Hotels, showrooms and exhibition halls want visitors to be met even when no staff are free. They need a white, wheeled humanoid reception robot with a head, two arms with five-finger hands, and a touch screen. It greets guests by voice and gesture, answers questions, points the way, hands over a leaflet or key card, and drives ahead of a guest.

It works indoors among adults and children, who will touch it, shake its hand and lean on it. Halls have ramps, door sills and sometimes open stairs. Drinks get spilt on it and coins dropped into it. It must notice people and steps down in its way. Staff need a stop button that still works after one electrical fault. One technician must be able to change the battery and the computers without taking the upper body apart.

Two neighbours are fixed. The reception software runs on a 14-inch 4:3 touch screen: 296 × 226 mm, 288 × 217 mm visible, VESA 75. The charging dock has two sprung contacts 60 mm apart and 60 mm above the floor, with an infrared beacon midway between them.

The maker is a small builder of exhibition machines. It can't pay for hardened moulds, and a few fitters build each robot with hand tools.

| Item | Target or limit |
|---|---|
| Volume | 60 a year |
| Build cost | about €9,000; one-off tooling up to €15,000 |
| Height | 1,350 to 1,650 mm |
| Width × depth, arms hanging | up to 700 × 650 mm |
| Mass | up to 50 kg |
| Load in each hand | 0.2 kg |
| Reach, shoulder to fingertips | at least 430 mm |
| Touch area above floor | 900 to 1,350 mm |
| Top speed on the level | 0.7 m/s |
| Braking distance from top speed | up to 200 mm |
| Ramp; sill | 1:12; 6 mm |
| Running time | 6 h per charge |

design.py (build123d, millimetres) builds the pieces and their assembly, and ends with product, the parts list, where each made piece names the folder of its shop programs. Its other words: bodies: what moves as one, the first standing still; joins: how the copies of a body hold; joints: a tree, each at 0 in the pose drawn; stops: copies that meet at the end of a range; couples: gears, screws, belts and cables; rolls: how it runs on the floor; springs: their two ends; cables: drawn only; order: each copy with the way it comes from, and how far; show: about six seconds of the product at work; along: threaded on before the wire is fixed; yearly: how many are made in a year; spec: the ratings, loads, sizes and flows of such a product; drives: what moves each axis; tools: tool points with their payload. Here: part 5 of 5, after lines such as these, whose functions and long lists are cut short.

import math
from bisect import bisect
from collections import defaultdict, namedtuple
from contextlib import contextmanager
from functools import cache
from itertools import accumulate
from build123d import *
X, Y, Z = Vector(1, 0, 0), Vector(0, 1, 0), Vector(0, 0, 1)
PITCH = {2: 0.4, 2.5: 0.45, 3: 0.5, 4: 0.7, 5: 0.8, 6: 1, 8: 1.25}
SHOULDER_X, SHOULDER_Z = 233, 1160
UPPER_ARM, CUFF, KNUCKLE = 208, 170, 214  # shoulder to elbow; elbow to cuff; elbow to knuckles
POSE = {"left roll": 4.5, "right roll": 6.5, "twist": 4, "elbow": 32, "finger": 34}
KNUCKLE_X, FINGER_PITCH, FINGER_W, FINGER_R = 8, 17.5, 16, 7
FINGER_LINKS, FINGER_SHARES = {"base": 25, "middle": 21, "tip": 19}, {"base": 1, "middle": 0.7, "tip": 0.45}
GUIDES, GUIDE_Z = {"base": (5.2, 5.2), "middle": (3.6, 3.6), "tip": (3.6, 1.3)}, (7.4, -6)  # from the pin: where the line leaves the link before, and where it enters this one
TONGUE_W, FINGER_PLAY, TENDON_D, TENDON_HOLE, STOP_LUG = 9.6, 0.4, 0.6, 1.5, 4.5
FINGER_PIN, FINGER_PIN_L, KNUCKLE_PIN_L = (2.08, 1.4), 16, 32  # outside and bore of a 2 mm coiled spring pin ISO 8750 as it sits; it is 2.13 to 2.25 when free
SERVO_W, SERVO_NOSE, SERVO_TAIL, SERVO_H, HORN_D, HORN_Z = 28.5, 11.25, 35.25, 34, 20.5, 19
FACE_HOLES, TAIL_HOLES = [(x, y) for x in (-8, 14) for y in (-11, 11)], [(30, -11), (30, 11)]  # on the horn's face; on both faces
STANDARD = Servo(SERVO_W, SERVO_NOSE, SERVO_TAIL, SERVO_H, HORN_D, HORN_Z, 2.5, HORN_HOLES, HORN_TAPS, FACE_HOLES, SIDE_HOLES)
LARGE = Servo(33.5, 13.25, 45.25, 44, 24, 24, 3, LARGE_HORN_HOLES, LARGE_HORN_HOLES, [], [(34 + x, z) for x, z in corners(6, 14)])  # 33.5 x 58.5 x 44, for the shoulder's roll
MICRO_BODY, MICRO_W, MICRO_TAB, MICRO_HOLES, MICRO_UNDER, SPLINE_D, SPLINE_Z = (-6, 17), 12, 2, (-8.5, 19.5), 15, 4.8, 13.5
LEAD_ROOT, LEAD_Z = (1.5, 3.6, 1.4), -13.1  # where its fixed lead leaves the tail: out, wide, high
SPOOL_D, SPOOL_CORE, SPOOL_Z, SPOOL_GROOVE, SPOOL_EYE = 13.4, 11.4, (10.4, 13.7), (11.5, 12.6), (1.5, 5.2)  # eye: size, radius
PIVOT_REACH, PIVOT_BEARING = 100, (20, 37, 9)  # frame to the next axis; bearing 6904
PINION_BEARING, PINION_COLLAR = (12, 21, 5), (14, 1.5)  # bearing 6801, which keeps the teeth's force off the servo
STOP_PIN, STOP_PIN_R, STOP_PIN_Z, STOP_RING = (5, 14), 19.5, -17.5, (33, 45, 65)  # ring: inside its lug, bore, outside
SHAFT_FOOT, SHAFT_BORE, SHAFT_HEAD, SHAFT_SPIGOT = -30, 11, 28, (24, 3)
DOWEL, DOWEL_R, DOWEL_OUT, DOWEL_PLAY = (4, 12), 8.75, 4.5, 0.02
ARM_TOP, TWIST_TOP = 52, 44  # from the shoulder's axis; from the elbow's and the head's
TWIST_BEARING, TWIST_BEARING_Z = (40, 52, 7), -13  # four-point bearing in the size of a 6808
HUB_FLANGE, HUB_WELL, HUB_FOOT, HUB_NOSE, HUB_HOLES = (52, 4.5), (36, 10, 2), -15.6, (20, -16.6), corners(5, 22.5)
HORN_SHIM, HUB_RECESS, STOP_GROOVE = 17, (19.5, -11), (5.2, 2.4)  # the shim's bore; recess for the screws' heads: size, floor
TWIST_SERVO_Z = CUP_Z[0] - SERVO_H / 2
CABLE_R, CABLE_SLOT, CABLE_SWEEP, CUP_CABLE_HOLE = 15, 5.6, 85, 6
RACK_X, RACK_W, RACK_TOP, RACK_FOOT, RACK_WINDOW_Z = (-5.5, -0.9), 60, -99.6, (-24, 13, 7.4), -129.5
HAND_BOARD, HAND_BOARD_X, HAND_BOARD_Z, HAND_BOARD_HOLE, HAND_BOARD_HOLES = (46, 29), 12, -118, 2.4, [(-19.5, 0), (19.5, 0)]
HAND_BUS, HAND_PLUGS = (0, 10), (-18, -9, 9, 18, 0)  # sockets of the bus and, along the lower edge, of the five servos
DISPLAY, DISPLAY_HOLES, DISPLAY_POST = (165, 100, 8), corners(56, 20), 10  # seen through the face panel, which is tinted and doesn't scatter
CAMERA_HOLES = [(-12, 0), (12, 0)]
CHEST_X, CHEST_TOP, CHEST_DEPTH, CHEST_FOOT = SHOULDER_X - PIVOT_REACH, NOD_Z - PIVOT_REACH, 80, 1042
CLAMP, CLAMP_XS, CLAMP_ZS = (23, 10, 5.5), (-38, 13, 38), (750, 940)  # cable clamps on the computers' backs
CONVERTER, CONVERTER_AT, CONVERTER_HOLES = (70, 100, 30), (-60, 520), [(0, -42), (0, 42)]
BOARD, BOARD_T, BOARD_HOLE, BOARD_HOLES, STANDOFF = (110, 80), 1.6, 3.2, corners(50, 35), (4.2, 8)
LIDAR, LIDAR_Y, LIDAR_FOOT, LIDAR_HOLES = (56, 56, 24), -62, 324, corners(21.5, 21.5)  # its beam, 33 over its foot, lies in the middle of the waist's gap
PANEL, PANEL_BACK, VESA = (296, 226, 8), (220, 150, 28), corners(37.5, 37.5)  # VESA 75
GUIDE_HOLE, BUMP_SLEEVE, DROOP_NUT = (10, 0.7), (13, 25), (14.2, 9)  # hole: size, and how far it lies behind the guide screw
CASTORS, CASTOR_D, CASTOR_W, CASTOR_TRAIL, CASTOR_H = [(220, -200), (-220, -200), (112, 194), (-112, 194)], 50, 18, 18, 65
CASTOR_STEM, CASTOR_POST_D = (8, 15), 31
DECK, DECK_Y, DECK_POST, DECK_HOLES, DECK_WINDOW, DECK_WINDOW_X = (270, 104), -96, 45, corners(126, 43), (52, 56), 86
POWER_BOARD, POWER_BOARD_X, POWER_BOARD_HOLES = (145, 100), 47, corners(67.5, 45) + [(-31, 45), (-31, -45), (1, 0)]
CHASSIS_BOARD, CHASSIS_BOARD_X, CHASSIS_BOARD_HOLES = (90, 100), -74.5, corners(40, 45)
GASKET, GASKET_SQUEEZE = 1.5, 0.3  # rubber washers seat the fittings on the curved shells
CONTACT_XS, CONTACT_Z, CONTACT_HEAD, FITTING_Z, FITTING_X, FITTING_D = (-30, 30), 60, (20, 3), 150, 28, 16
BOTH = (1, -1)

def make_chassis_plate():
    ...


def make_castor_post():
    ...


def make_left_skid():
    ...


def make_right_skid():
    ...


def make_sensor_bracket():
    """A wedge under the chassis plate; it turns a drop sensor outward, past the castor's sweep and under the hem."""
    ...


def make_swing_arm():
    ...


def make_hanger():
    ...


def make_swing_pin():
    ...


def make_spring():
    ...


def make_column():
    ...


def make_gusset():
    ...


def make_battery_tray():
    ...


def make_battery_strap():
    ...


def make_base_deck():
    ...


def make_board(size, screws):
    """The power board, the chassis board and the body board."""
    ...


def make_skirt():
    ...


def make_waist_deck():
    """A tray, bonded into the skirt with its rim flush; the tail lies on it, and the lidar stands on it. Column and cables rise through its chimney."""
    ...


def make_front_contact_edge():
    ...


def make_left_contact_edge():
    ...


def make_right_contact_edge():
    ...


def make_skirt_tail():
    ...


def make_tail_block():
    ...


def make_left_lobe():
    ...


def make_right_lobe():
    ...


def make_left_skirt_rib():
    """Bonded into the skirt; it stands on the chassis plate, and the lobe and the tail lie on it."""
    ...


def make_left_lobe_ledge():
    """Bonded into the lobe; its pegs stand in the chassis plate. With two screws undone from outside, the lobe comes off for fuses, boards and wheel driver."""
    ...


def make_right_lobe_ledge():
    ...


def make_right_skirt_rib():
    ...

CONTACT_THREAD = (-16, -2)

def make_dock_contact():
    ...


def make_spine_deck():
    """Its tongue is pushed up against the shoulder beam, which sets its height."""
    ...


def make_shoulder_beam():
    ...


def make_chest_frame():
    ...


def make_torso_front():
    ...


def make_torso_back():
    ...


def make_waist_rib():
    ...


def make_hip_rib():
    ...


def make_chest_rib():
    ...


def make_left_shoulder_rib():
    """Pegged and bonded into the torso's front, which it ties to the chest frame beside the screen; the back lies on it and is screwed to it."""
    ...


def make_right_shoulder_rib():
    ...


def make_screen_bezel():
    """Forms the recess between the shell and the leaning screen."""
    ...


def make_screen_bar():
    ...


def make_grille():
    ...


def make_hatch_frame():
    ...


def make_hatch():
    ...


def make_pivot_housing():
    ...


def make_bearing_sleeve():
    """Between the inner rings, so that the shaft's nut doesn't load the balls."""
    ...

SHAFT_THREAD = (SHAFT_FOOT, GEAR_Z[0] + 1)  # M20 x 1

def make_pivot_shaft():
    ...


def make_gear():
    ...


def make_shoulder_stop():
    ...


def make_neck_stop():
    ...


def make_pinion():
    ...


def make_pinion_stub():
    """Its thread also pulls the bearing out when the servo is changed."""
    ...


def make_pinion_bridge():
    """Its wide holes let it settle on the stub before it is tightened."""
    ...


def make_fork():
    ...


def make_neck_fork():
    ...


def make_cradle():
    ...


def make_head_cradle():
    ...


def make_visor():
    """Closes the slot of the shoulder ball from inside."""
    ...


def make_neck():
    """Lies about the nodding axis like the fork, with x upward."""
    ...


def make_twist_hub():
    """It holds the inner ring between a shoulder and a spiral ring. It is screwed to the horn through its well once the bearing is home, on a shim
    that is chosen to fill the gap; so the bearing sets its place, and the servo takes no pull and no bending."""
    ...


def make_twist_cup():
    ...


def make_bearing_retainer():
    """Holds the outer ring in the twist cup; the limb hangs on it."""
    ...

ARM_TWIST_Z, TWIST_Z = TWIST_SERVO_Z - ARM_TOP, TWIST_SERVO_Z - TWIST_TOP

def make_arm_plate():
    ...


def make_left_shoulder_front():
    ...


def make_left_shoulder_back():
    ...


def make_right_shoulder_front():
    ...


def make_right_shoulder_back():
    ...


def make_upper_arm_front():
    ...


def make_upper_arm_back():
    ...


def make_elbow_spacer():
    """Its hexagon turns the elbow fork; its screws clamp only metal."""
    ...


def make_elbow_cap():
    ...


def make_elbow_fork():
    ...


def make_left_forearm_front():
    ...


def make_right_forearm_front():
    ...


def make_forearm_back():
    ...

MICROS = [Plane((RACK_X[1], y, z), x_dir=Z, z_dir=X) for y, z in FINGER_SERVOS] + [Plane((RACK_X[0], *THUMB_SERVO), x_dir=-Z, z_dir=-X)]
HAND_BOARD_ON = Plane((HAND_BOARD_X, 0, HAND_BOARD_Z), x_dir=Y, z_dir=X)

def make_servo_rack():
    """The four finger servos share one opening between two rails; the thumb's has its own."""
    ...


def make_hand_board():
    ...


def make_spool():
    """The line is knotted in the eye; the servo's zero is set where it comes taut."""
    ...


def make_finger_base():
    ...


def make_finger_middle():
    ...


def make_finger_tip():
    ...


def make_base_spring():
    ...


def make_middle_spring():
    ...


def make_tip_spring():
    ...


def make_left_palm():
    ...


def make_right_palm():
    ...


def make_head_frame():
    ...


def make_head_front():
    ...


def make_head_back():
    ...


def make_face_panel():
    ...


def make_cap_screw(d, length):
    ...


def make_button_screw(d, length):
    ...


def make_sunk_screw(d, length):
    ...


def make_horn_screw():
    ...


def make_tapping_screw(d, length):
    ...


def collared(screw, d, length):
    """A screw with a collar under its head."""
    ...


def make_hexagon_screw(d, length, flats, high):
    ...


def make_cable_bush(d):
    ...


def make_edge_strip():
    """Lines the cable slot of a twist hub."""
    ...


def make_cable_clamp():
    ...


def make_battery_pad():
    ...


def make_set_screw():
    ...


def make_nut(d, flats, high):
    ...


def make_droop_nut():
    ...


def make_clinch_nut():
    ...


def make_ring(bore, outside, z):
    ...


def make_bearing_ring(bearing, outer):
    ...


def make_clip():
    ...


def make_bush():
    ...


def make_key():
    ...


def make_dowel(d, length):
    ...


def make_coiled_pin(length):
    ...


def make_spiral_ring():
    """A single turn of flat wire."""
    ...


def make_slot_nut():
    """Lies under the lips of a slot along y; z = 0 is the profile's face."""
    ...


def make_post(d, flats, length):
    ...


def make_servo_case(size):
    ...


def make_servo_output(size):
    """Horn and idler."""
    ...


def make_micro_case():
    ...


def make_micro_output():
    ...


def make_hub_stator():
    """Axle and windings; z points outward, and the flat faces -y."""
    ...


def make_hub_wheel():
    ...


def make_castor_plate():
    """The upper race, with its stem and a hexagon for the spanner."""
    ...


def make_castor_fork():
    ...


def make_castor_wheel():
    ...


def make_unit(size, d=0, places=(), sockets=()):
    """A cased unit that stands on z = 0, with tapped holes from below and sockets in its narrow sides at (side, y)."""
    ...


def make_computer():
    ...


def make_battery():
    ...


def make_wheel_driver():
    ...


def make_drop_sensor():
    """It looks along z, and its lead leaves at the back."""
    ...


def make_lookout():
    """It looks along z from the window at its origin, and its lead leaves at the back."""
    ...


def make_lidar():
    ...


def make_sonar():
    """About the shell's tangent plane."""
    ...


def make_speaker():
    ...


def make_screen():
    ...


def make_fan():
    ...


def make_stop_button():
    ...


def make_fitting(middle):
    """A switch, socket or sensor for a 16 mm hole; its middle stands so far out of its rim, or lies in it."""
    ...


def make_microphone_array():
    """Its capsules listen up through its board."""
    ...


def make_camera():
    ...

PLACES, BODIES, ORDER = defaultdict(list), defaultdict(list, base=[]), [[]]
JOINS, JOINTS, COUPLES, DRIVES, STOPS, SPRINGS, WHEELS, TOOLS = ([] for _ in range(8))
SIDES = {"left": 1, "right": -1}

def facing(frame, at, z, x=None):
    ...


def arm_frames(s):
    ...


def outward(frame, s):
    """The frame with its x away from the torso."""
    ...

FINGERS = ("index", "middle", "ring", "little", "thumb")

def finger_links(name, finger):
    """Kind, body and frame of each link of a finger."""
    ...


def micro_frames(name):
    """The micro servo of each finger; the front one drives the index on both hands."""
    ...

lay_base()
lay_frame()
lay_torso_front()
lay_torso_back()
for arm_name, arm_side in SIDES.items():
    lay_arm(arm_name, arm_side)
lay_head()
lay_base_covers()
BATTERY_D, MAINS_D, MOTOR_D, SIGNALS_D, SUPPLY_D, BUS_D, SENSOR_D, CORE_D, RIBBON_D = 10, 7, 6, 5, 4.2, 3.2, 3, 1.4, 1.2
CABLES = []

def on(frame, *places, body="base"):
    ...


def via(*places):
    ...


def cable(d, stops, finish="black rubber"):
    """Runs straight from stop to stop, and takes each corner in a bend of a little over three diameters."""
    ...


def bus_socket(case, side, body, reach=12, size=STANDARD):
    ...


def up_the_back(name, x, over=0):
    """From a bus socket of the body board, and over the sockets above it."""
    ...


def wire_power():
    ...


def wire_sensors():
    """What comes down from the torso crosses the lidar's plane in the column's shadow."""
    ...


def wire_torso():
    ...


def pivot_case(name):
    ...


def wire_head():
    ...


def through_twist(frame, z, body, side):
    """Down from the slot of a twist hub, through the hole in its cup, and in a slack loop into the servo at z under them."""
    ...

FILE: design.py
def wire_arm(name, s):
    shoulder, ball, arm, forearm = (outward(frame, s) for frame in arm_frames(s))
    bodies = {link: f"{name} {link}" for link in ("shoulder", "ball", "upper arm", "elbow", "forearm")}
    roll, elbow, board = facing(ball, (0, 0, 0), -Y, -Z), facing(arm, (0, 0, -UPPER_ARM), -X, Z), forearm * HAND_BOARD_ON.location
    cable(BUS_D, up_the_back(f"{name} pitch", s * (CLAMP_XS[2] + 7)) + via((s * 60, 66, 1010)) + bus_socket(pivot_case(name), s, "base", 50)[::-1])
    cable(BUS_D, up_the_back(f"{name} arm", s * (CLAMP_XS[2] - 7)) + via((s * 30, 64, 1110), (s * 70, 0, SHOULDER_Z), (s * (CHEST_X + SHAFT_FOOT), 0, SHOULDER_Z))
          + on(shoulder, (-21.6, 0, 0), (-20, 0, 26), body=bodies["shoulder"]) + on(ball, (27, 0, 23), body=bodies["ball"]) + bus_socket(roll, 1, bodies["ball"], 11, LARGE)[::-1])
    cable(BUS_D, bus_socket(roll, -1, bodies["ball"], 9.5, LARGE) + on(ball, (-24.5, 0, -37), (-CABLE_R, 0, -ARM_TOP - 2), body=bodies["ball"]) + through_twist(arm, ARM_TWIST_Z, bodies["upper arm"], s))
    cable(BUS_D, bus_socket(arm * Pos(0, 0, ARM_TWIST_Z), -s, bodies["upper arm"]) + on(arm, (12, -s * 26, -160), body=bodies["upper arm"]) + bus_socket(elbow, -s, bodies["upper arm"], 11)[::-1])
    # The loop in the upper arm pays out 70 mm as elbow and wrist turn
    cable(BUS_D, bus_socket(elbow, s, bodies["upper arm"], 11) + on(arm, (0, s * 25, -160), (-21, s * 21, -160), (-20, s * 20, -200), (-10, s * 24, -UPPER_ARM - 18), body=bodies["upper arm"])
          + on(forearm, (-CABLE_R + 1, s * 18, -29), (-CABLE_R, 0, -55), body=bodies["elbow"]) + through_twist(forearm, TWIST_Z, bodies["forearm"], 1))
    cable(BUS_D, bus_socket(forearm * Pos(0, 0, TWIST_Z), -1, bodies["forearm"]) + on(board, (-23, HAND_BUS[1] - 2, 14), (*HAND_BUS, 14), (*HAND_BUS, BOARD_T + 1), body=bodies["forearm"]))
    edge, lift, lane = -HAND_BOARD[1] / 2, BOARD_T + 2.4, RACK_X[0] - LEAD_Z
    for micro, x in zip(MICROS, HAND_PLUGS):
        root = micro.from_local_coords((MICRO_BODY[1] + LEAD_ROOT[0], 0, LEAD_Z))
        window = [(root.X, x, RACK_WINDOW_Z), (lane, x, RACK_WINDOW_Z)] if root.X < 0 else []
        cable(RIBBON_D, on(forearm, root, *window, (lane, x, HAND_BOARD_Z + edge - 9), body=bodies["forearm"]) + on(board, (x, edge - 9, lift), (x, edge + 1, lift), body=bodies["forearm"]), "orange rubber")


THUMB_WAY = [(-18, -8, -136), (-17.5, -23, -160)]


def string_finger(name, finger):
    """The closing line, from the spool past each pin to the knot in the tip."""
    s, links, micro = SIDES[name], finger_links(name, finger), micro_frames(name)[finger]
    parent, wrap, groove = f"{name} forearm", (SPOOL_CORE + TENDON_D) / 2, sum(SPOOL_GROOVE) / 2
    way = 1 if finger == "thumb" else -1  # the thumb's servo has its tail toward the hand
    stops = on(micro, (0, way * wrap, groove), body=f"{name} {finger} spool") + on(micro, (way * 7, way * wrap, groove), body=parent)
    if finger == "thumb":
        stops += on(arm_frames(s)[3], *((s * x, y, z) for x, y, z in THUMB_WAY), body=parent)
    stops += on(links[0][2] * Rot(0, -POSE["finger"], 0), (-3.6, 0, 10.4) if finger == "thumb" else (0.4 - GUIDES["base"][0], 0, 14), body=parent)
    for link, body, frame in links:
        before, own = GUIDES[link]
        stops += on(frame * Rot(0, -POSE["finger"] * FINGER_SHARES[link], 0), (0.1 - before, 0, GUIDE_Z[0]), body=parent) + on(frame, (0.1 - own, 0, GUIDE_Z[1]), body=body)
        parent = body
    cable(TENDON_D, stops + on(frame, (0.1 - own, 0, FINGER_R - FINGER_LINKS["tip"]), body=parent), "white plastic")


wire_power()
wire_sensors()
wire_torso()
wire_head()
for arm_name, arm_side in SIDES.items():
    wire_arm(arm_name, arm_side)
    for finger_name in FINGERS:
        string_finger(arm_name, finger_name)


def copies(piece, shape):
    return [place * shape for place in PLACES[piece]]


if __name__ == "__main__":
    assembly = Compound(children=[
        *copies("Chassis plate", make_chassis_plate()),  # Chassis plate
        *copies("Castor post", make_castor_post()),  # Castor post
        *copies("Left skid", make_left_skid()),  # Left skid
        *copies("Right skid", make_right_skid()),  # Right skid
        *copies("Sensor bracket", make_sensor_bracket()),  # Sensor bracket
        *copies("Swing arm", make_swing_arm()),  # Swing arm
        *copies("Hanger", make_hanger()),  # Hanger
        *copies("Swing pin", make_swing_pin()),  # Swing pin
        *copies("Spring", make_spring()),  # Spring
        *copies("Column", make_column()),  # Column
        *copies("Gusset", make_gusset()),  # Gusset
        *copies("Battery tray", make_battery_tray()),  # Battery tray
        *copies("Battery strap", make_battery_strap()),  # Battery strap
        *copies("Base deck", make_base_deck()),  # Base deck
        *copies("Power board", make_board(POWER_BOARD, POWER_BOARD_HOLES)),  # Power board
        *copies("Chassis board", make_board(CHASSIS_BOARD, CHASSIS_BOARD_HOLES)),  # Chassis board
        *copies("Body board", make_board(BOARD, BOARD_HOLES)),  # Body board
        *copies("Skirt", make_skirt()),  # Skirt
        *copies("Skirt tail", make_skirt_tail()),  # Skirt tail
        *copies("Tail block", make_tail_block()),  # Tail block
        *copies("Left lobe ledge", make_left_lobe_ledge()),  # Left lobe ledge
        *copies("Right lobe ledge", make_right_lobe_ledge()),  # Right lobe ledge
        *copies("Left lobe", make_left_lobe()),  # Left lobe
        *copies("Right lobe", make_right_lobe()),  # Right lobe
        *copies("Left skirt rib", make_left_skirt_rib()),  # Left skirt rib
        *copies("Right skirt rib", make_right_skirt_rib()),  # Right skirt rib
        *copies("Dock contact", make_dock_contact()),  # Dock contact
        *copies("Waist deck", make_waist_deck()),  # Waist deck
        *copies("Spine deck", make_spine_deck()),  # Spine deck
        *copies("Shoulder beam", make_shoulder_beam()),  # Shoulder beam
        *copies("Chest frame", make_chest_frame()),  # Chest frame
        *copies("Torso front", make_torso_front()),  # Torso front

        *copies("Torso back", make_torso_back()),  # Torso back
        *copies("Waist rib", make_waist_rib()),  # Waist rib
        *copies("Hip rib", make_hip_rib()),  # Hip rib
        *copies("Chest rib", make_chest_rib()),  # Chest rib
        *copies("Left shoulder rib", make_left_shoulder_rib()),  # Left shoulder rib
        *copies("Right shoulder rib", make_right_shoulder_rib()),  # Right shoulder rib
        *copies("Screen bezel", make_screen_bezel()),  # Screen bezel
        *copies("Screen bar", make_screen_bar()),  # Screen bar
        *copies("Grille", make_grille()),  # Grille
        *copies("Hatch frame", make_hatch_frame()),  # Hatch frame
        *copies("Hatch", make_hatch()),  # Hatch
        *copies("Pivot housing", make_pivot_housing()),  # Pivot housing
        *copies("Pivot shaft", make_pivot_shaft()),  # Pivot shaft
        *copies("Gear", make_gear()),  # Gear
        *copies("Shoulder stop", make_shoulder_stop()),  # Shoulder stop
        *copies("Neck stop", make_neck_stop()),  # Neck stop
        *copies("Pinion", make_pinion()),  # Pinion
        *copies("Bearing sleeve", make_bearing_sleeve()),  # Bearing sleeve
        *copies("Pinion stub", make_pinion_stub()),  # Pinion stub
        *copies("Pinion bridge", make_pinion_bridge()),  # Pinion bridge
        *copies("Fork", make_fork()),  # Fork
        *copies("Neck fork", make_neck_fork()),  # Neck fork
        *copies("Cradle", make_cradle()),  # Cradle
        *copies("Head cradle", make_head_cradle()),  # Head cradle
        *copies("Visor", make_visor()),  # Visor
        *copies("Neck", make_neck()),  # Neck
        *copies("Twist hub", make_twist_hub()),  # Twist hub
        *copies("Twist cup", make_twist_cup()),  # Twist cup
        *copies("Bearing retainer", make_bearing_retainer()),  # Bearing retainer
        *copies("Arm plate", make_arm_plate()),  # Arm plate
        *copies("Left shoulder front", make_left_shoulder_front()),  # Left shoulder front
        *copies("Left shoulder back", make_left_shoulder_back()),  # Left shoulder back
        *copies("Right shoulder front", make_right_shoulder_front()),  # Right shoulder front
        *copies("Right shoulder back", make_right_shoulder_back()),  # Right shoulder back
        *copies("Upper arm front", make_upper_arm_front()),  # Upper arm front
        *copies("Upper arm back", make_upper_arm_back()),  # Upper arm back
        *copies("Elbow spacer", make_elbow_spacer()),  # Elbow spacer
        *copies("Elbow fork", make_elbow_fork()),  # Elbow fork
        *copies("Elbow cap", make_elbow_cap()),  # Elbow cap
        *copies("Left forearm front", make_left_forearm_front()),  # Left forearm front
        *copies("Right forearm front", make_right_forearm_front()),  # Right forearm front
        *copies("Forearm back", make_forearm_back()),  # Forearm back
        *copies("Servo rack", make_servo_rack()),  # Servo rack
        *copies("Hand board", make_hand_board()),  # Hand board
        *copies("Spool", make_spool()),  # Spool
        *copies("Finger base", make_finger_base()),  # Finger base
        *copies("Finger middle", make_finger_middle()),  # Finger middle
        *copies("Finger tip", make_finger_tip()),  # Finger tip
        *copies("Base spring", make_base_spring()),  # Base spring
        *copies("Middle spring", make_middle_spring()),  # Middle spring
        *copies("Tip spring", make_tip_spring()),  # Tip spring
        *copies("Left palm", make_left_palm()),  # Left palm
        *copies("Right palm", make_right_palm()),  # Right palm
        *copies("Head frame", make_head_frame()),  # Head frame
        *copies("Head front", make_head_front()),  # Head front
        *copies("Head back", make_head_back()),  # Head back
        *copies("Face panel", make_face_panel()),  # Face panel
        *copies("Screw M2x8", make_cap_screw(2, 8)),  # Screw M2x8
        *copies("Screw M2.5x6", make_cap_screw(2.5, 6)),  # Screw M2.5x6
        *copies("Screw M2.5x8", make_cap_screw(2.5, 8)),  # Screw M2.5x8
        *copies("Screw M2.5x10", make_cap_screw(2.5, 10)),  # Screw M2.5x10
        *copies("Screw M2.5x20", make_cap_screw(2.5, 20)),  # Screw M2.5x20
        *copies("Screw M3x6", make_cap_screw(3, 6)),  # Screw M3x6
        *copies("Screw M3x8", make_cap_screw(3, 8)),  # Screw M3x8
        *copies("Screw M3x10", make_cap_screw(3, 10)),  # Screw M3x10
        *copies("Screw M3x12", make_cap_screw(3, 12)),  # Screw M3x12
        *copies("Screw M4x8", make_cap_screw(4, 8)),  # Screw M4x8
        *copies("Screw M4x12", make_cap_screw(4, 12)),  # Screw M4x12
        *copies("Screw M5x8", make_cap_screw(5, 8)),  # Screw M5x8
        *copies("Screw M5x12", make_cap_screw(5, 12)),  # Screw M5x12
        *copies("Screw M6x12", make_cap_screw(6, 12)),  # Screw M6x12
        *copies("Screw M8x20", make_cap_screw(8, 20)),  # Screw M8x20
        *copies("Button screw M3x8", make_button_screw(3, 8)),  # Button screw M3x8
        *copies("Button screw M4x10", make_button_screw(4, 10)),  # Button screw M4x10
        *copies("Sunk screw M2.5x6", make_sunk_screw(2.5, 6)),  # Sunk screw M2.5x6
        *copies("Horn screw", make_horn_screw()),  # Horn screw
        *copies("Tapping screw 2.2x6.5", make_tapping_screw(2.2, 6.5)),  # Tapping screw 2.2x6.5
        *copies("Tapping screw 2.9x9.5", make_tapping_screw(2.9, 9.5)),  # Tapping screw 2.9x9.5
        *copies("Tapping screw 2.9x16", make_tapping_screw(2.9, 16)),  # Tapping screw 2.9x16
        *copies("Tapping screw 4.2x13", make_tapping_screw(4.2, 13)),  # Tapping screw 4.2x13
        *copies("Collared tapping screw 4.2x13", collared(make_tapping_screw, 4.2, 13)),  # Collared tapping screw 4.2x13
        *copies("Collared button screw M4x10", collared(make_button_screw, 4, 10)),  # Collared button screw M4x10
        *copies("Insert M3", make_ring(3, 4, (-5, 0))),  # Insert M3
        *copies("Insert M4", make_ring(4, 5, (-6, 0))),  # Insert M4
        *copies("Insert M5", make_ring(5, 6, (-8, 0))),  # Insert M5
        *copies("Hexagon screw M6x70", make_hexagon_screw(6, 70, 10, 4)),  # Hexagon screw M6x70
        *copies("Cable bush 24", make_cable_bush(24)),  # Cable bush 24
        *copies("Cable bush 10", make_cable_bush(10)),  # Cable bush 10
        *copies("Cable bush 6", make_cable_bush(6)),  # Cable bush 6
        *copies("Edge strip", make_edge_strip()),  # Edge strip
        *copies("Cable clamp", make_cable_clamp()),  # Cable clamp
        *copies("Battery pad", make_battery_pad()),  # Battery pad
        *copies("Lock nut M3", make_nut(3, 5.5, 4)),  # Lock nut M3
        *copies("Lock nut M4", make_nut(4, 7, 5)),  # Lock nut M4
        *copies("Clinch nut M4", make_clinch_nut()),  # Clinch nut M4
        *copies("Display post", make_post(3, 5.5, DISPLAY_POST)),  # Display post
        *copies("Pinion bearing inner ring", make_bearing_ring(PINION_BEARING, False)),  # Pinion bearing inner ring
        *copies("Pinion bearing outer ring", make_bearing_ring(PINION_BEARING, True)),  # Pinion bearing outer ring
        *copies("Set screw", make_set_screw()),  # Set screw
        *copies("Lock nut M6", make_nut(6, 10, 7)),  # Lock nut M6
        *copies("Flange nut M6", make_droop_nut()),  # Flange nut M6
        *copies("Shaft nut", make_nut(20, 30, 10)),  # Shaft nut
        *copies("Clip", make_clip()),  # Clip
        *copies("Spiral ring", make_spiral_ring()),  # Spiral ring
        *copies("Finger pin", make_coiled_pin(FINGER_PIN_L)),  # Finger pin
        *copies("Knuckle pin", make_coiled_pin(KNUCKLE_PIN_L)),  # Knuckle pin
        *copies("Stop pin", make_dowel(*STOP_PIN)),  # Stop pin
        *copies("Fork dowel", make_dowel(*DOWEL)),  # Fork dowel
        *copies("Horn shim", make_ring(HORN_SHIM, HUB_NOSE[0], (TWIST_SERVO_Z + HORN_Z, HUB_NOSE[1]))),  # Horn shim
        *copies("Standoff", make_ring(3, STANDOFF[0], (0, STANDOFF[1]))),  # Standoff
        *copies("Key", make_key()),  # Key
        *copies("Bush", make_bush()),  # Bush
        *copies("Bump sleeve", make_ring(6, BUMP_SLEEVE[0], (0, BUMP_SLEEVE[1]))),  # Bump sleeve
        *copies("Slot nut", make_slot_nut()),  # Slot nut
        *copies("Deck post", make_post(4, 7, DECK_POST)),  # Deck post
        *copies("Gasket 4", make_ring(4.2, 10, (0, GASKET))),  # Gasket 4
        *copies("Gasket 6", make_ring(6.2, 20, (0, GASKET))),  # Gasket 6
        *copies("Gasket 16", make_ring(16.2, 21, (0, GASKET))),  # Gasket 16
        *copies("Gasket 22", make_ring(22.2, 30, (0, GASKET))),  # Gasket 22
        *copies("Panel nut M16", make_nut(16, 19, 3)),  # Panel nut M16
        *copies("Panel nut M22", make_nut(22, 26, 5)),  # Panel nut M22
        *copies("Pivot bearing inner ring", make_bearing_ring(PIVOT_BEARING, False)),  # Pivot bearing inner ring
        *copies("Pivot bearing outer ring", make_bearing_ring(PIVOT_BEARING, True)),  # Pivot bearing outer ring
        *copies("Twist bearing inner ring", make_bearing_ring(TWIST_BEARING, False)),  # Twist bearing inner ring
        *copies("Twist bearing outer ring", make_bearing_ring(TWIST_BEARING, True)),  # Twist bearing outer ring
        *copies("Large servo case", make_servo_case(LARGE)),  # Large servo case
        *copies("Large servo output", make_servo_output(LARGE)),  # Large servo output
        *copies("Heavy servo case", make_servo_case(STANDARD)),  # Heavy servo case
        *copies("Heavy servo output", make_servo_output(STANDARD)),  # Heavy servo output
        *copies("Light servo case", make_servo_case(STANDARD)),  # Light servo case
        *copies("Light servo output", make_servo_output(STANDARD)),  # Light servo output
        *copies("Micro servo case", make_micro_case()),  # Micro servo case
        *copies("Micro servo output", make_micro_output()),  # Micro servo output
        *copies("Hub motor stator", make_hub_stator()),  # Hub motor stator
        *copies("Hub motor wheel", make_hub_wheel()),  # Hub motor wheel
        *copies("Castor plate", make_castor_plate()),  # Castor plate
        *copies("Castor fork", make_castor_fork()),  # Castor fork
        *copies("Castor wheel", make_castor_wheel()),  # Castor wheel
        *copies("Battery", make_battery()),  # Battery
        *copies("Wheel driver", make_wheel_driver()),  # Wheel driver
        *copies("Drop sensor", make_drop_sensor()),  # Drop sensor
        *copies("Lookout", make_lookout()),  # Lookout
        *copies("Front contact edge", make_front_contact_edge()),  # Front contact edge
        *copies("Left contact edge", make_left_contact_edge()),  # Left contact edge
        *copies("Right contact edge", make_right_contact_edge()),  # Right contact edge
        *copies("Lidar", make_lidar()),  # Lidar
        *copies("Main switch", make_fitting(3)),  # Main switch
        *copies("Charging socket", make_fitting(-10)),  # Charging socket
        *copies("Dock receiver", make_fitting(0.5)),  # Dock receiver
        *copies("Computer", make_computer()),  # Computer
        *copies("Logic converter", make_unit(CONVERTER, 4, CONVERTER_HOLES, [(s, y) for s in BOTH for y in (-30, 0, 30)])),  # Logic converter
        *copies("Sonar", make_sonar()),  # Sonar
        *copies("Rear sonar", make_fitting(-0.5)),  # Rear sonar
        *copies("Speaker", make_speaker()),  # Speaker
        *copies("Touch screen", make_screen()),  # Touch screen
        *copies("Fan", make_fan()),  # Fan
        *copies("Stop button", make_stop_button()),  # Stop button
        *copies("Microphone array", make_microphone_array()),  # Microphone array
        *copies("Face display", make_unit(DISPLAY, 3, DISPLAY_HOLES)),  # Face display
        *copies("Camera", make_camera()),  # Camera
    ])


def made(name, material, finish, **more):
    return {name: {"folder": name.lower().replace(" ", "_"), "material": material, "finish": finish, **more}}


def unit(name, finish, grams, **more):
    return {"bought": name, "finish": finish, "grams": grams, **more}


def thread(male, d, start, end, pitch=None):
    return {"male": male, "d": d, "pitch": pitch or PITCH[d], "from": list(start), "to": list(end)}


def blind(d, places, depth, z=0):
    return [thread(False, d, (x, y, z), (x, y, z + depth)) for x, y in places]


def post_threads(d, length):
    return [thread(True, d, (0, 0, 0), (0, 0, -1.5 * d)), thread(False, d, (0, 0, length), (0, 0, length - 2 * d))]


def case_threads(size):
    faces = blind(2.5, size.face_holes + TAIL_HOLES, -5, size.h / 2) + blind(2.5, TAIL_HOLES, 5, -size.h / 2)
    return faces + [thread(False, size.screw, (x, s * size.w / 2, z), (x, s * (size.w / 2 - size.screw - 2), z)) for s in BOTH for x, z in size.side_holes]


def horn_threads(size):
    return [hole for s in BOTH for hole in blind(size.screw, size.horn_taps, -s * (size.screw + 2), s * size.horn_z)]


LARGE_SERVO = "bus servo 24 V 2.2 A, aluminium case, steel gears 500:1, 14 N m stall, ball bearings under horn and idler, 12-bit output encoder, RS-485"
HEAVY_SERVO = "bus servo 24 V 1.75 A, aluminium case, steel gears 350:1, 7.8 N m stall, 12-bit output encoder, RS-485"
LIGHT_SERVO = "bus servo 24 V 1.15 A, aluminium case, steel gears 258:1, 4.1 N m stall, 12-bit output encoder, RS-485"
MICRO_SERVO = "micro servo 6 V 0.5 A, metal gears, 270 degrees, 25-tooth spline, 0.3 N m stall"
HUB_MOTOR = "hub motor 5.5 inch 24 V 60 W, 3 N m, with Hall sensors and encoder"
CASTOR = "swivel castor 50 mm with stem M8 x 15, polyurethane, 40 kg"
CONTACT_EDGE = "self-adhesive miniature contact edge switch 5 V with 8k2 end resistor"
FITTING_THREAD = [thread(True, FITTING_D, (0, 0, 0), (0, 0, -14), 1)]


def curl(name, angle=None):
    """The four fingers at one angle from straight, or back at rest."""
    return {f"{name} {finger}": 0 if angle is None else angle - POSE["finger"] for finger in FINGERS[:4]}


product = {
    "name": "Humanoid reception robot",
    "yearly": 60,
    "pieces": {
        **made("Chassis plate", "mild steel S235", "black paint"),
        **made("Castor post", "mild steel S235", "zinc steel"),
        **made("Left skid", "mild steel S235", "zinc steel"),
        **made("Right skid", "mild steel S235", "zinc steel"),
        **made("Sensor bracket", "PA12", "white plastic"),
        **made("Swing arm", "aluminium 6061-T6", "aluminium"),
        **made("Hanger", "mild steel S235", "zinc steel"),
        **made("Swing pin", "stainless steel 303", "stainless steel"),
        **made("Spring", "stainless steel 304", "stainless steel"),
        **made("Column", "aluminium 6063-T6", "aluminium"),
        **made("Gusset", "mild steel S235", "zinc steel"),
        **made("Battery tray", "steel DC01", "zinc steel"),
        **made("Battery strap", "steel DC01", "zinc steel"),
        **made("Base deck", "aluminium 5052-H32", "aluminium"),
        **made("Power board", "FR4", "green plastic"),
        **made("Chassis board", "FR4", "green plastic"),
        **made("Body board", "FR4", "green plastic"),
        **made("Skirt", "ABS", "white paint"),
        **made("Skirt tail", "ABS", "white paint"),
        **made("Tail block", "PA12", "white plastic"),
        **made("Left lobe ledge", "PA12", "white plastic"),
        **made("Right lobe ledge", "PA12", "white plastic"),
        **made("Left lobe", "ABS", "white paint"),
        **made("Right lobe", "ABS", "white paint"),
        **made("Left skirt rib", "PA12", "white plastic"),
        **made("Right skirt rib", "PA12", "white plastic"),
        **made("Dock contact", "brass C360", "nickel", threads=[thread(True, 6, (0, 0, CONTACT_THREAD[0]), (0, 0, CONTACT_THREAD[1]))]),
        **made("Waist deck", "PA12", "black plastic"),
        **made("Spine deck", "aluminium 5052-H32", "aluminium"),
        **made("Shoulder beam", "mild steel S235", "zinc steel"),
        **made("Chest frame", "aluminium 5052-H32", "aluminium"),
        **made("Torso front", "ABS", "white paint"),
        **made("Torso back", "ABS", "white paint"),
        **made("Waist rib", "PA12", "white plastic"),
        **made("Hip rib", "PA12", "white plastic"),
        **made("Chest rib", "PA12", "white plastic"),
        **made("Left shoulder rib", "PA12", "white plastic"),
        **made("Right shoulder rib", "PA12", "white plastic"),
        **made("Screen bezel", "PA12", "white paint"),
        **made("Screen bar", "aluminium 5052-H32", "aluminium"),
        **made("Grille", "PA12", "#dcdee2 paint"),
        **made("Hatch frame", "PA12", "white plastic"),
        **made("Hatch", "PA12", "white paint"),
        **made("Pivot housing", "aluminium 6061-T6", "aluminium"),
        **made("Pivot shaft", "steel C45", "blackened steel", threads=[thread(True, 20, (0, 0, SHAFT_THREAD[0]), (0, 0, SHAFT_THREAD[1]), 1)]),
        **made("Gear", "brass C360", "brass"),
        **made("Shoulder stop", "mild steel S235", "zinc steel"),
        **made("Neck stop", "mild steel S235", "zinc steel"),
        **made("Pinion", "steel C45", "blackened steel"),
        **made("Bearing sleeve", "aluminium 6061-T6", "aluminium"),
        **made("Pinion stub", "stainless steel 303", "stainless steel"),
        **made("Pinion bridge", "mild steel S235", "zinc steel"),
        **made("Fork", "aluminium 6061-T6", "aluminium"),
        **made("Neck fork", "aluminium 6061-T6", "aluminium"),
        **made("Cradle", "aluminium 6061-T6", "aluminium"),
        **made("Head cradle", "aluminium 6061-T6", "aluminium"),
        **made("Visor", "PA12", "white paint"),
        **made("Neck", "PA12", "white paint"),
        **made("Twist hub", "aluminium 6061-T6", "aluminium"),
        **made("Twist cup", "aluminium 6061-T6", "aluminium"),
        **made("Bearing retainer", "steel DC01", "zinc steel"),
        **made("Arm plate", "aluminium 5052-H32", "aluminium"),
        **made("Left shoulder front", "PA12", "white paint"),
        **made("Left shoulder back", "PA12", "white paint"),
        **made("Right shoulder front", "PA12", "white paint"),
        **made("Right shoulder back", "PA12", "white paint"),
        **made("Upper arm front", "PA12", "white paint"),
        **made("Upper arm back", "PA12", "white paint"),
        **made("Elbow spacer", "aluminium 6061-T6", "aluminium"),
        **made("Elbow fork", "PA12", "#a9adb3 paint"),
        **made("Elbow cap", "PA12", "#a9adb3 paint"),
        **made("Left forearm front", "PA12", "white paint"),
        **made("Right forearm front", "PA12", "white paint"),
        **made("Forearm back", "PA12", "white paint"),
        **made("Servo rack", "PA12", "white plastic"),
        **made("Hand board", "FR4", "green plastic"),
        **made("Spool", "aluminium 6061-T6", "aluminium"),
        **made("Finger base", "PA12", "#bfc2c7 plastic"),
        **made("Finger middle", "PA12", "#bfc2c7 plastic"),
        **made("Finger tip", "PA12", "#bfc2c7 plastic"),
        **made("Base spring", "stainless spring steel 301", "stainless steel", flexible=True),
        **made("Middle spring", "stainless spring steel 301", "stainless steel", flexible=True),
        **made("Tip spring", "stainless spring steel 301", "stainless steel", flexible=True),
        **made("Left palm", "PA12", "#a9adb3 plastic"),
        **made("Right palm", "PA12", "#a9adb3 plastic"),
        **made("Head frame", "aluminium 5052-H32", "aluminium"),
        **made("Head front", "PA12", "white paint"),
        **made("Head back", "PA12", "white paint"),
        **made("Face panel", "acrylic", "#c3ced4 tinted plastic"),
        "Screw M2x8": {"bought": "ISO4762 M2x8"},
        "Screw M2.5x6": {"bought": "ISO4762 M2.5x6"},
        "Screw M2.5x8": {"bought": "ISO4762 M2.5x8"},
        "Screw M2.5x10": {"bought": "ISO4762 M2.5x10"},
        "Screw M2.5x20": {"bought": "ISO4762 M2.5x20"},
        "Screw M3x6": {"bought": "ISO4762 M3x6"},
        "Screw M3x8": {"bought": "ISO4762 M3x8"},
        "Screw M3x10": {"bought": "ISO4762 M3x10"},
        "Screw M3x12": {"bought": "ISO4762 M3x12"},
        "Screw M4x8": {"bought": "ISO4762 M4x8"},
        "Screw M4x12": {"bought": "ISO4762 M4x12"},
        "Screw M5x8": {"bought": "ISO4762 M5x8"},
        "Screw M5x12": {"bought": "ISO4762 M5x12"},
        "Screw M6x12": {"bought": "ISO4762 M6x12"},
        "Screw M8x20": {"bought": "ISO4762 M8x20"},
        "Button screw M3x8": {"bought": "ISO7380 M3x8"},
        "Button screw M4x10": {"bought": "ISO7380 M4x10"},
        "Sunk screw M2.5x6": {"bought": "ISO10642 M2.5x6"},
        "Horn screw": unit("collared pan head screw M2.5x4", "stainless steel", 0.4, threads=[thread(True, 2.5, (0, 0, 0), (0, 0, -4))]),
        "Tapping screw 2.2x6.5": {"bought": "TAPPING 2.2x6.5"},
        "Tapping screw 2.9x9.5": {"bought": "TAPPING 2.9x9.5"},
        "Tapping screw 2.9x16": {"bought": "TAPPING 2.9x16"},
        "Tapping screw 4.2x13": {"bought": "TAPPING 4.2x13"},
        "Collared tapping screw 4.2x13": unit("pan head tapping screw with collar DIN 968 4.2x13", "zinc steel", 2.2, threads=[thread(True, 4.2, (0, 0, 0), (0, 0, -13), -1.4)]),
        "Collared button screw M4x10": unit("button head screw with collar ISO 7380-2 M4x10", "stainless steel", 1.6, threads=[thread(True, 4, (0, 0, 0), (0, 0, -10))]),
        "Insert M3": {"bought": "INSERT M3x5"},
        "Insert M4": {"bought": "INSERT M4x6"},
        "Insert M5": {"bought": "INSERT M5x8"},
        "Hexagon screw M6x70": {"bought": "ISO4017 M6x70"},
        "Cable bush 24": unit("nylon cable bush for a 24 mm hole", "black plastic", 1, material="PA6"),
        "Cable bush 10": unit("nylon cable bush for a 10 mm hole", "black plastic", 0.3, material="PA6"),
        "Cable bush 6": unit("nylon cable bush for a 6 mm hole", "black plastic", 0.1, material="PA6"),
        "Edge strip": unit("nylon edge strip for 3 mm sheet, 105 long", "black plastic", 0.3, material="PA6"),
        "Cable clamp": unit("self-adhesive flat cable clamp, 19 mm", "grey plastic", 0.8, material="PA6"),
        "Battery pad": unit("self-adhesive foam pad 60 x 14 x 3", "black foam", 0.5, material="foam"),
        "Lock nut M3": {"bought": "ISO10511 M3"},
        "Lock nut M4": {"bought": "ISO10511 M4"},
        "Clinch nut M4": {"bought": "CLINCH M4"},
        "Display post": unit("hexagon spacer M3 x 10, male and female", "brass", 2, threads=post_threads(3, DISPLAY_POST)),
        "Pinion bearing inner ring": unit("ball bearing 6801-2Z/C3 12x21x5", "steel", 2),
        "Pinion bearing outer ring": unit("ball bearing 6801-2Z/C3 12x21x5", "steel", 4),
        "Set screw": {"bought": "ISO4026 M6x6"},
        "Lock nut M6": {"bought": "ISO7040 M6"},
        "Flange nut M6": unit("flanged lock nut DIN 6926 M6", "zinc steel", 4, threads=[thread(False, 6, (0, 0, 0), (0, 0, DROOP_NUT[1]))]),
        "Shaft nut": {"bought": "ISO4035 M20x1"},
        "Clip": {"bought": "DIN6799 6"},
        "Spiral ring": unit("single-turn spiral retaining ring (circlip) for a 40 mm shaft", "steel", 1.8, flexible=True),
        "Finger pin": unit("coiled spring pin ISO 8750 2x16", "stainless steel", 0.3),
        "Knuckle pin": unit("coiled spring pin ISO 8750 2x32", "stainless steel", 0.5),
        "Stop pin": {"bought": "ISO2338 5x14"},
        "Fork dowel": {"bought": "ISO2338 4x12"},
        "Horn shim": unit("shim ring 17 x 20 x 0.4, from a set of 0.2 to 0.6 in steps of 0.05", "stainless steel", 0.3),
        "Standoff": {"bought": "STANDOFF M3x8"},
        "Key": unit("parallel key DIN 6885-3 A 6x4x14", "steel", 2.4),
        "Bush": unit("flanged plain bush 8x10x10, polymer", "grey plastic", 0.6, material="acetal (POM)"),
        "Bump sleeve": unit("round threaded spacer M6, 13 x 25", "zinc steel", 20, threads=[thread(False, 6, (0, 0, BUMP_SLEEVE[1]), (0, 0, 0))]),
        "Slot nut": unit("T-slot nut M6 for slot 8, with spring ball", "zinc steel", 11, threads=[thread(False, 6, (0, 0, -1.5), (0, 0, -9.3))]),
        "Deck post": unit("hexagon spacer M4 x 45, male and female", "brass", 14, threads=post_threads(4, DECK_POST)),
        "Gasket 4": unit("rubber washer 4 x 10 x 1.5", "black rubber", 0.1, material="rubber EPDM"),
        "Gasket 6": unit("rubber washer 6 x 20 x 1.5", "black rubber", 0.5, material="rubber EPDM"),
        "Gasket 16": unit("rubber washer 16 x 21 x 1.5", "black rubber", 0.3, material="rubber EPDM"),
        "Gasket 22": unit("rubber washer 22 x 30 x 1.5", "black rubber", 0.6, material="rubber EPDM"),
        "Panel nut M16": unit("panel nut M16x1", "nickel", 3, threads=[thread(False, 16, (0, 0, 0), (0, 0, 3), 1)]),
        "Panel nut M22": unit("panel nut M22x1", "black plastic", 2, threads=[thread(False, 22, (0, 0, 0), (0, 0, 5), 1)]),
        "Pivot bearing inner ring": unit("ball bearing 6904-2Z/C3 20x37x9", "steel", 12),
        "Pivot bearing outer ring": unit("ball bearing 6904-2Z/C3 20x37x9", "steel", 25),
        "Twist bearing inner ring": unit("thin-section four-point contact ball bearing 40x52x7, shielded", "steel", 13),
        "Twist bearing outer ring": unit("thin-section four-point contact ball bearing 40x52x7, shielded", "steel", 20),
        "Large servo case": unit(LARGE_SERVO, "black paint", 155, threads=case_threads(LARGE)),
        "Large servo output": unit(LARGE_SERVO, "aluminium", 20, threads=horn_threads(LARGE)),
        "Heavy servo case": unit(HEAVY_SERVO, "black paint", 88, threads=case_threads(STANDARD)),
        "Heavy servo output": unit(HEAVY_SERVO, "aluminium", 12, threads=horn_threads(STANDARD)),
        "Light servo case": unit(LIGHT_SERVO, "black paint", 70, threads=case_threads(STANDARD)),
        "Light servo output": unit(LIGHT_SERVO, "aluminium", 12, threads=horn_threads(STANDARD)),
        "Micro servo case": unit(MICRO_SERVO, "#30305a plastic", 13),
        "Micro servo output": unit(MICRO_SERVO, "brass", 1, threads=[thread(False, 2.5, (0, 0, SPLINE_Z), (0, 0, SPLINE_Z - 5))]),
        "Hub motor stator": unit(HUB_MOTOR, "steel", 1300),
        "Hub motor wheel": unit(HUB_MOTOR, "black rubber", 1200),
        "Castor plate": unit(CASTOR, "zinc steel", 45, threads=[thread(True, CASTOR_STEM[0], (0, 0, CASTOR_H), (0, 0, CASTOR_H + CASTOR_STEM[1]))]),
        "Castor fork": unit(CASTOR, "zinc steel", 55),
        "Castor wheel": unit(CASTOR, "grey rubber", 40),
        "Battery": unit("lithium battery pack 24 V 15 Ah with 50 A fuse and a protection circuit that reads its thermistor", "blue plastic", 2700),
        "Wheel driver": unit("two-channel hub motor driver 24 V 2 x 10 A, RS-485, shorts the windings when its enable input or its supply drops", "black paint", 430),
        "Drop sensor": unit("infrared time-of-flight range sensor 5 V, 2 m, 100 Hz, pulse output", "black plastic", 6),
        "Lookout": unit("infrared time-of-flight sensor 5 V, 8 x 8 zones over 45 x 45 degrees, 3.5 m, 15 Hz, serial output", "black plastic", 5),
        "Front contact edge": unit(CONTACT_EDGE + ", 355 long", "black rubber", 9, material="rubber EPDM"),
        "Left contact edge": unit(CONTACT_EDGE + ", 260 long", "black rubber", 7, material="rubber EPDM"),
        "Right contact edge": unit(CONTACT_EDGE + ", 260 long", "black rubber", 7, material="rubber EPDM"),
        "Lidar": unit("lidar 5 V 1.5 W, 12 m, USB", "black plastic", 110, threads=blind(3, LIDAR_HOLES, 6)),
        "Main switch": unit("latching main switch 24 V 5 A, M16", "stainless steel", 25, threads=FITTING_THREAD),
        "Charging socket": unit("charging socket GX16 29.4 V 3 A", "nickel", 15, threads=FITTING_THREAD),
        "Dock receiver": unit("infrared receiver for the dock's beacon 5 V 38 kHz, M16", "black plastic", 8, threads=FITTING_THREAD),
        "Computer": unit("fanless embedded computer 12 V 10 W with class D audio amplifier, in a flanged aluminium case", "dark grey paint", 620),
        "Logic converter": unit("DC converter 24 V to 12 V 5 A", "aluminium", 260, threads=blind(4, CONVERTER_HOLES, 8)),
        "Sonar": unit("ultrasonic ranging sensor 5 V 40 kHz", "black plastic", 9),
        "Rear sonar": unit("ultrasonic ranging sensor 5 V 40 kHz, M16", "black plastic", 12, threads=FITTING_THREAD),
        "Speaker": unit("loudspeaker 4 ohm 3 W", "black plastic", 70),
        "Touch screen": unit("open-frame touch screen 14 inch 4:3, 12 V 9 W, VESA 75", "#14171c plastic", 1500, threads=blind(4, VESA, 8, -PANEL_BACK[2])),
        "Fan": unit("fan 60 x 10, 12 V 1 W, temperature-controlled", "black plastic", 25),
        "Stop button": unit("emergency stop button 22 mm, latching, two normally closed contacts, 24 V 3 A", "red plastic", 45, threads=[thread(True, 22, (0, 0, 0), (0, 0, -14), 1)]),
        "Microphone array": unit("microphone array, four capsules in line, USB 5 V", "black plastic", 10),
        "Face display": unit("LCD display 7 inch, 1024 x 600, USB 5 V 2.5 W", "black plastic", 170, threads=blind(3, DISPLAY_HOLES, 6)),
        "Camera": unit("camera module 2 MP, USB 5 V", "black plastic", 6, threads=blind(2.5, CAMERA_HOLES, 5)),
    },
    "bodies": dict(BODIES),
    "joins": JOINS,
    "joints": JOINTS,
    "stops": STOPS,
    "couples": COUPLES,
    "springs": SPRINGS,
    # A servo is rated at a quarter of its stall torque, which it holds for good
    "drives": DRIVES,
    "tools": TOOLS,
    # Rails
    #   24 V: battery, 15 Ah, with its own 50 A fuse and management; 4 mm2, XT60. With every drive at its peak the robot takes 20 + 20.9 + 2.8 = 44 A.
    #   Charging socket and dock contacts feed it through diodes and a 5 A fuse.
    #   24 V wheels: 25 A fuse -> two 30 A relays in series on the power board -> wheel driver (2 x 10 A); 2.5 mm2, XT60.
    #   24 V servos: 25 A fuse -> two more such relays -> body board (20.9 A at stall); 2.5 mm2, XT60. Both rails are charged through resistors before their second relay closes.
    #   A diode across each contact takes braking current back to the battery when the relays are open, which holds the rails under 31.5 V; each rail has a suppressor too.
    #   Two stop channels each open one relay of both rails. A channel's coils are fed only through its own contact of the stop button, and return through its own latch.
    #   An edge from the chassis board sets the latch. The button clears it, and so does a watchdog, 30 ms after that board stops its pulses by choice or by a fault;
    #   so does a charging lead in the socket. The board reads both stop contacts and the voltage behind every relay, and arms only if all four are open.
    #   12 V logic: fuse 5 A -> main switch -> logic converter, 5 A -> both computers, touch screen, fan, chassis board. It stays on in a stop.
    #   6 V: step-down converter 3 A on each hand board -> five micro servos. 5 V: regulators on the boards, and the computers' USB ports.
    # Drives and inputs
    #   Hub motors with Hall sensors and encoders: wheel driver, one cable each through the hollow axle; the chassis board commands it on RS-485. They brake electrically,
    #   also when a stop drops the driver's enable line; the tyres' grip limits that to about 80 N, and it takes 117 N to lift the rear castors.
    #   There is no holding brake: the robot parks on level floor, and its arms sink when unpowered.
    #   Bus servos have their driver and encoder inside. Shoulder pitch, head yaw and head pitch each have a fused socket on the body board. Each arm is one chain of roll 2.2,
    #   twist 1.75, elbow 1.75, wrist 1.15 and hand board 0.7 = 7.55 A at stall, behind an 8 A fuse, on 8 A plugs and FEP cable 2 x 0.5 + 2 x 0.14 mm2.
    #   Five sonars, six drop sensors, two lookouts, three contact edges and the dock receiver: chassis board. Lidar, chassis board and body board: lower computer.
    #   Touch screen, speaker, and through the neck the face display, camera and microphones: upper computer. Its own amplifier gives the speaker 3 W into 4 ohm.
    "cables": CABLES,
    "rolls": {"along": [0, -1, 0], "wheels": WHEELS},
    "order": ORDER[0],
    "show": [
        {"move": {"roll": 300, "head yaw": -25, "head pitch": -8}, "seconds": 1.2},
        {"move": {"head pitch": 13, "right shoulder pitch": 45, "right elbow": 15, "right thumb": -25, **curl("right", 2)}, "seconds": 1},
        {"move": {"head pitch": 0, "right shoulder pitch": 95, "right shoulder roll": 25, "right elbow": 50, "right wrist": 70, "right arm twist": -35}, "seconds": 1},
        {"move": {"right arm twist": 30}, "seconds": 0.6},
        {"move": {"right arm twist": -35}, "seconds": 0.6},
        {"move": {"right shoulder pitch": 0, "right shoulder roll": 0, "right elbow": 0, "right wrist": 0, "right arm twist": 0, "right thumb": 0, **curl("right"), "head yaw": 50,
                  "left shoulder pitch": 45, "left shoulder roll": 50, "left arm twist": -40, "left elbow": -20, "left wrist": -50, **curl("left", 78), "left index": 2 - POSE["finger"], "left thumb": 15}, "seconds": 1.4},
        {"move": {"head yaw": 0, "left shoulder pitch": 0, "left shoulder roll": 0, "left arm twist": 0, "left elbow": 0, "left wrist": 0, **curl("left"), "left thumb": 0}, "seconds": 1.2},
    ],
    "spec": {"grams": 42000, "size": [605, 550, 1500], "volts": 24, "watts": 58, "run_hours": 6},
}
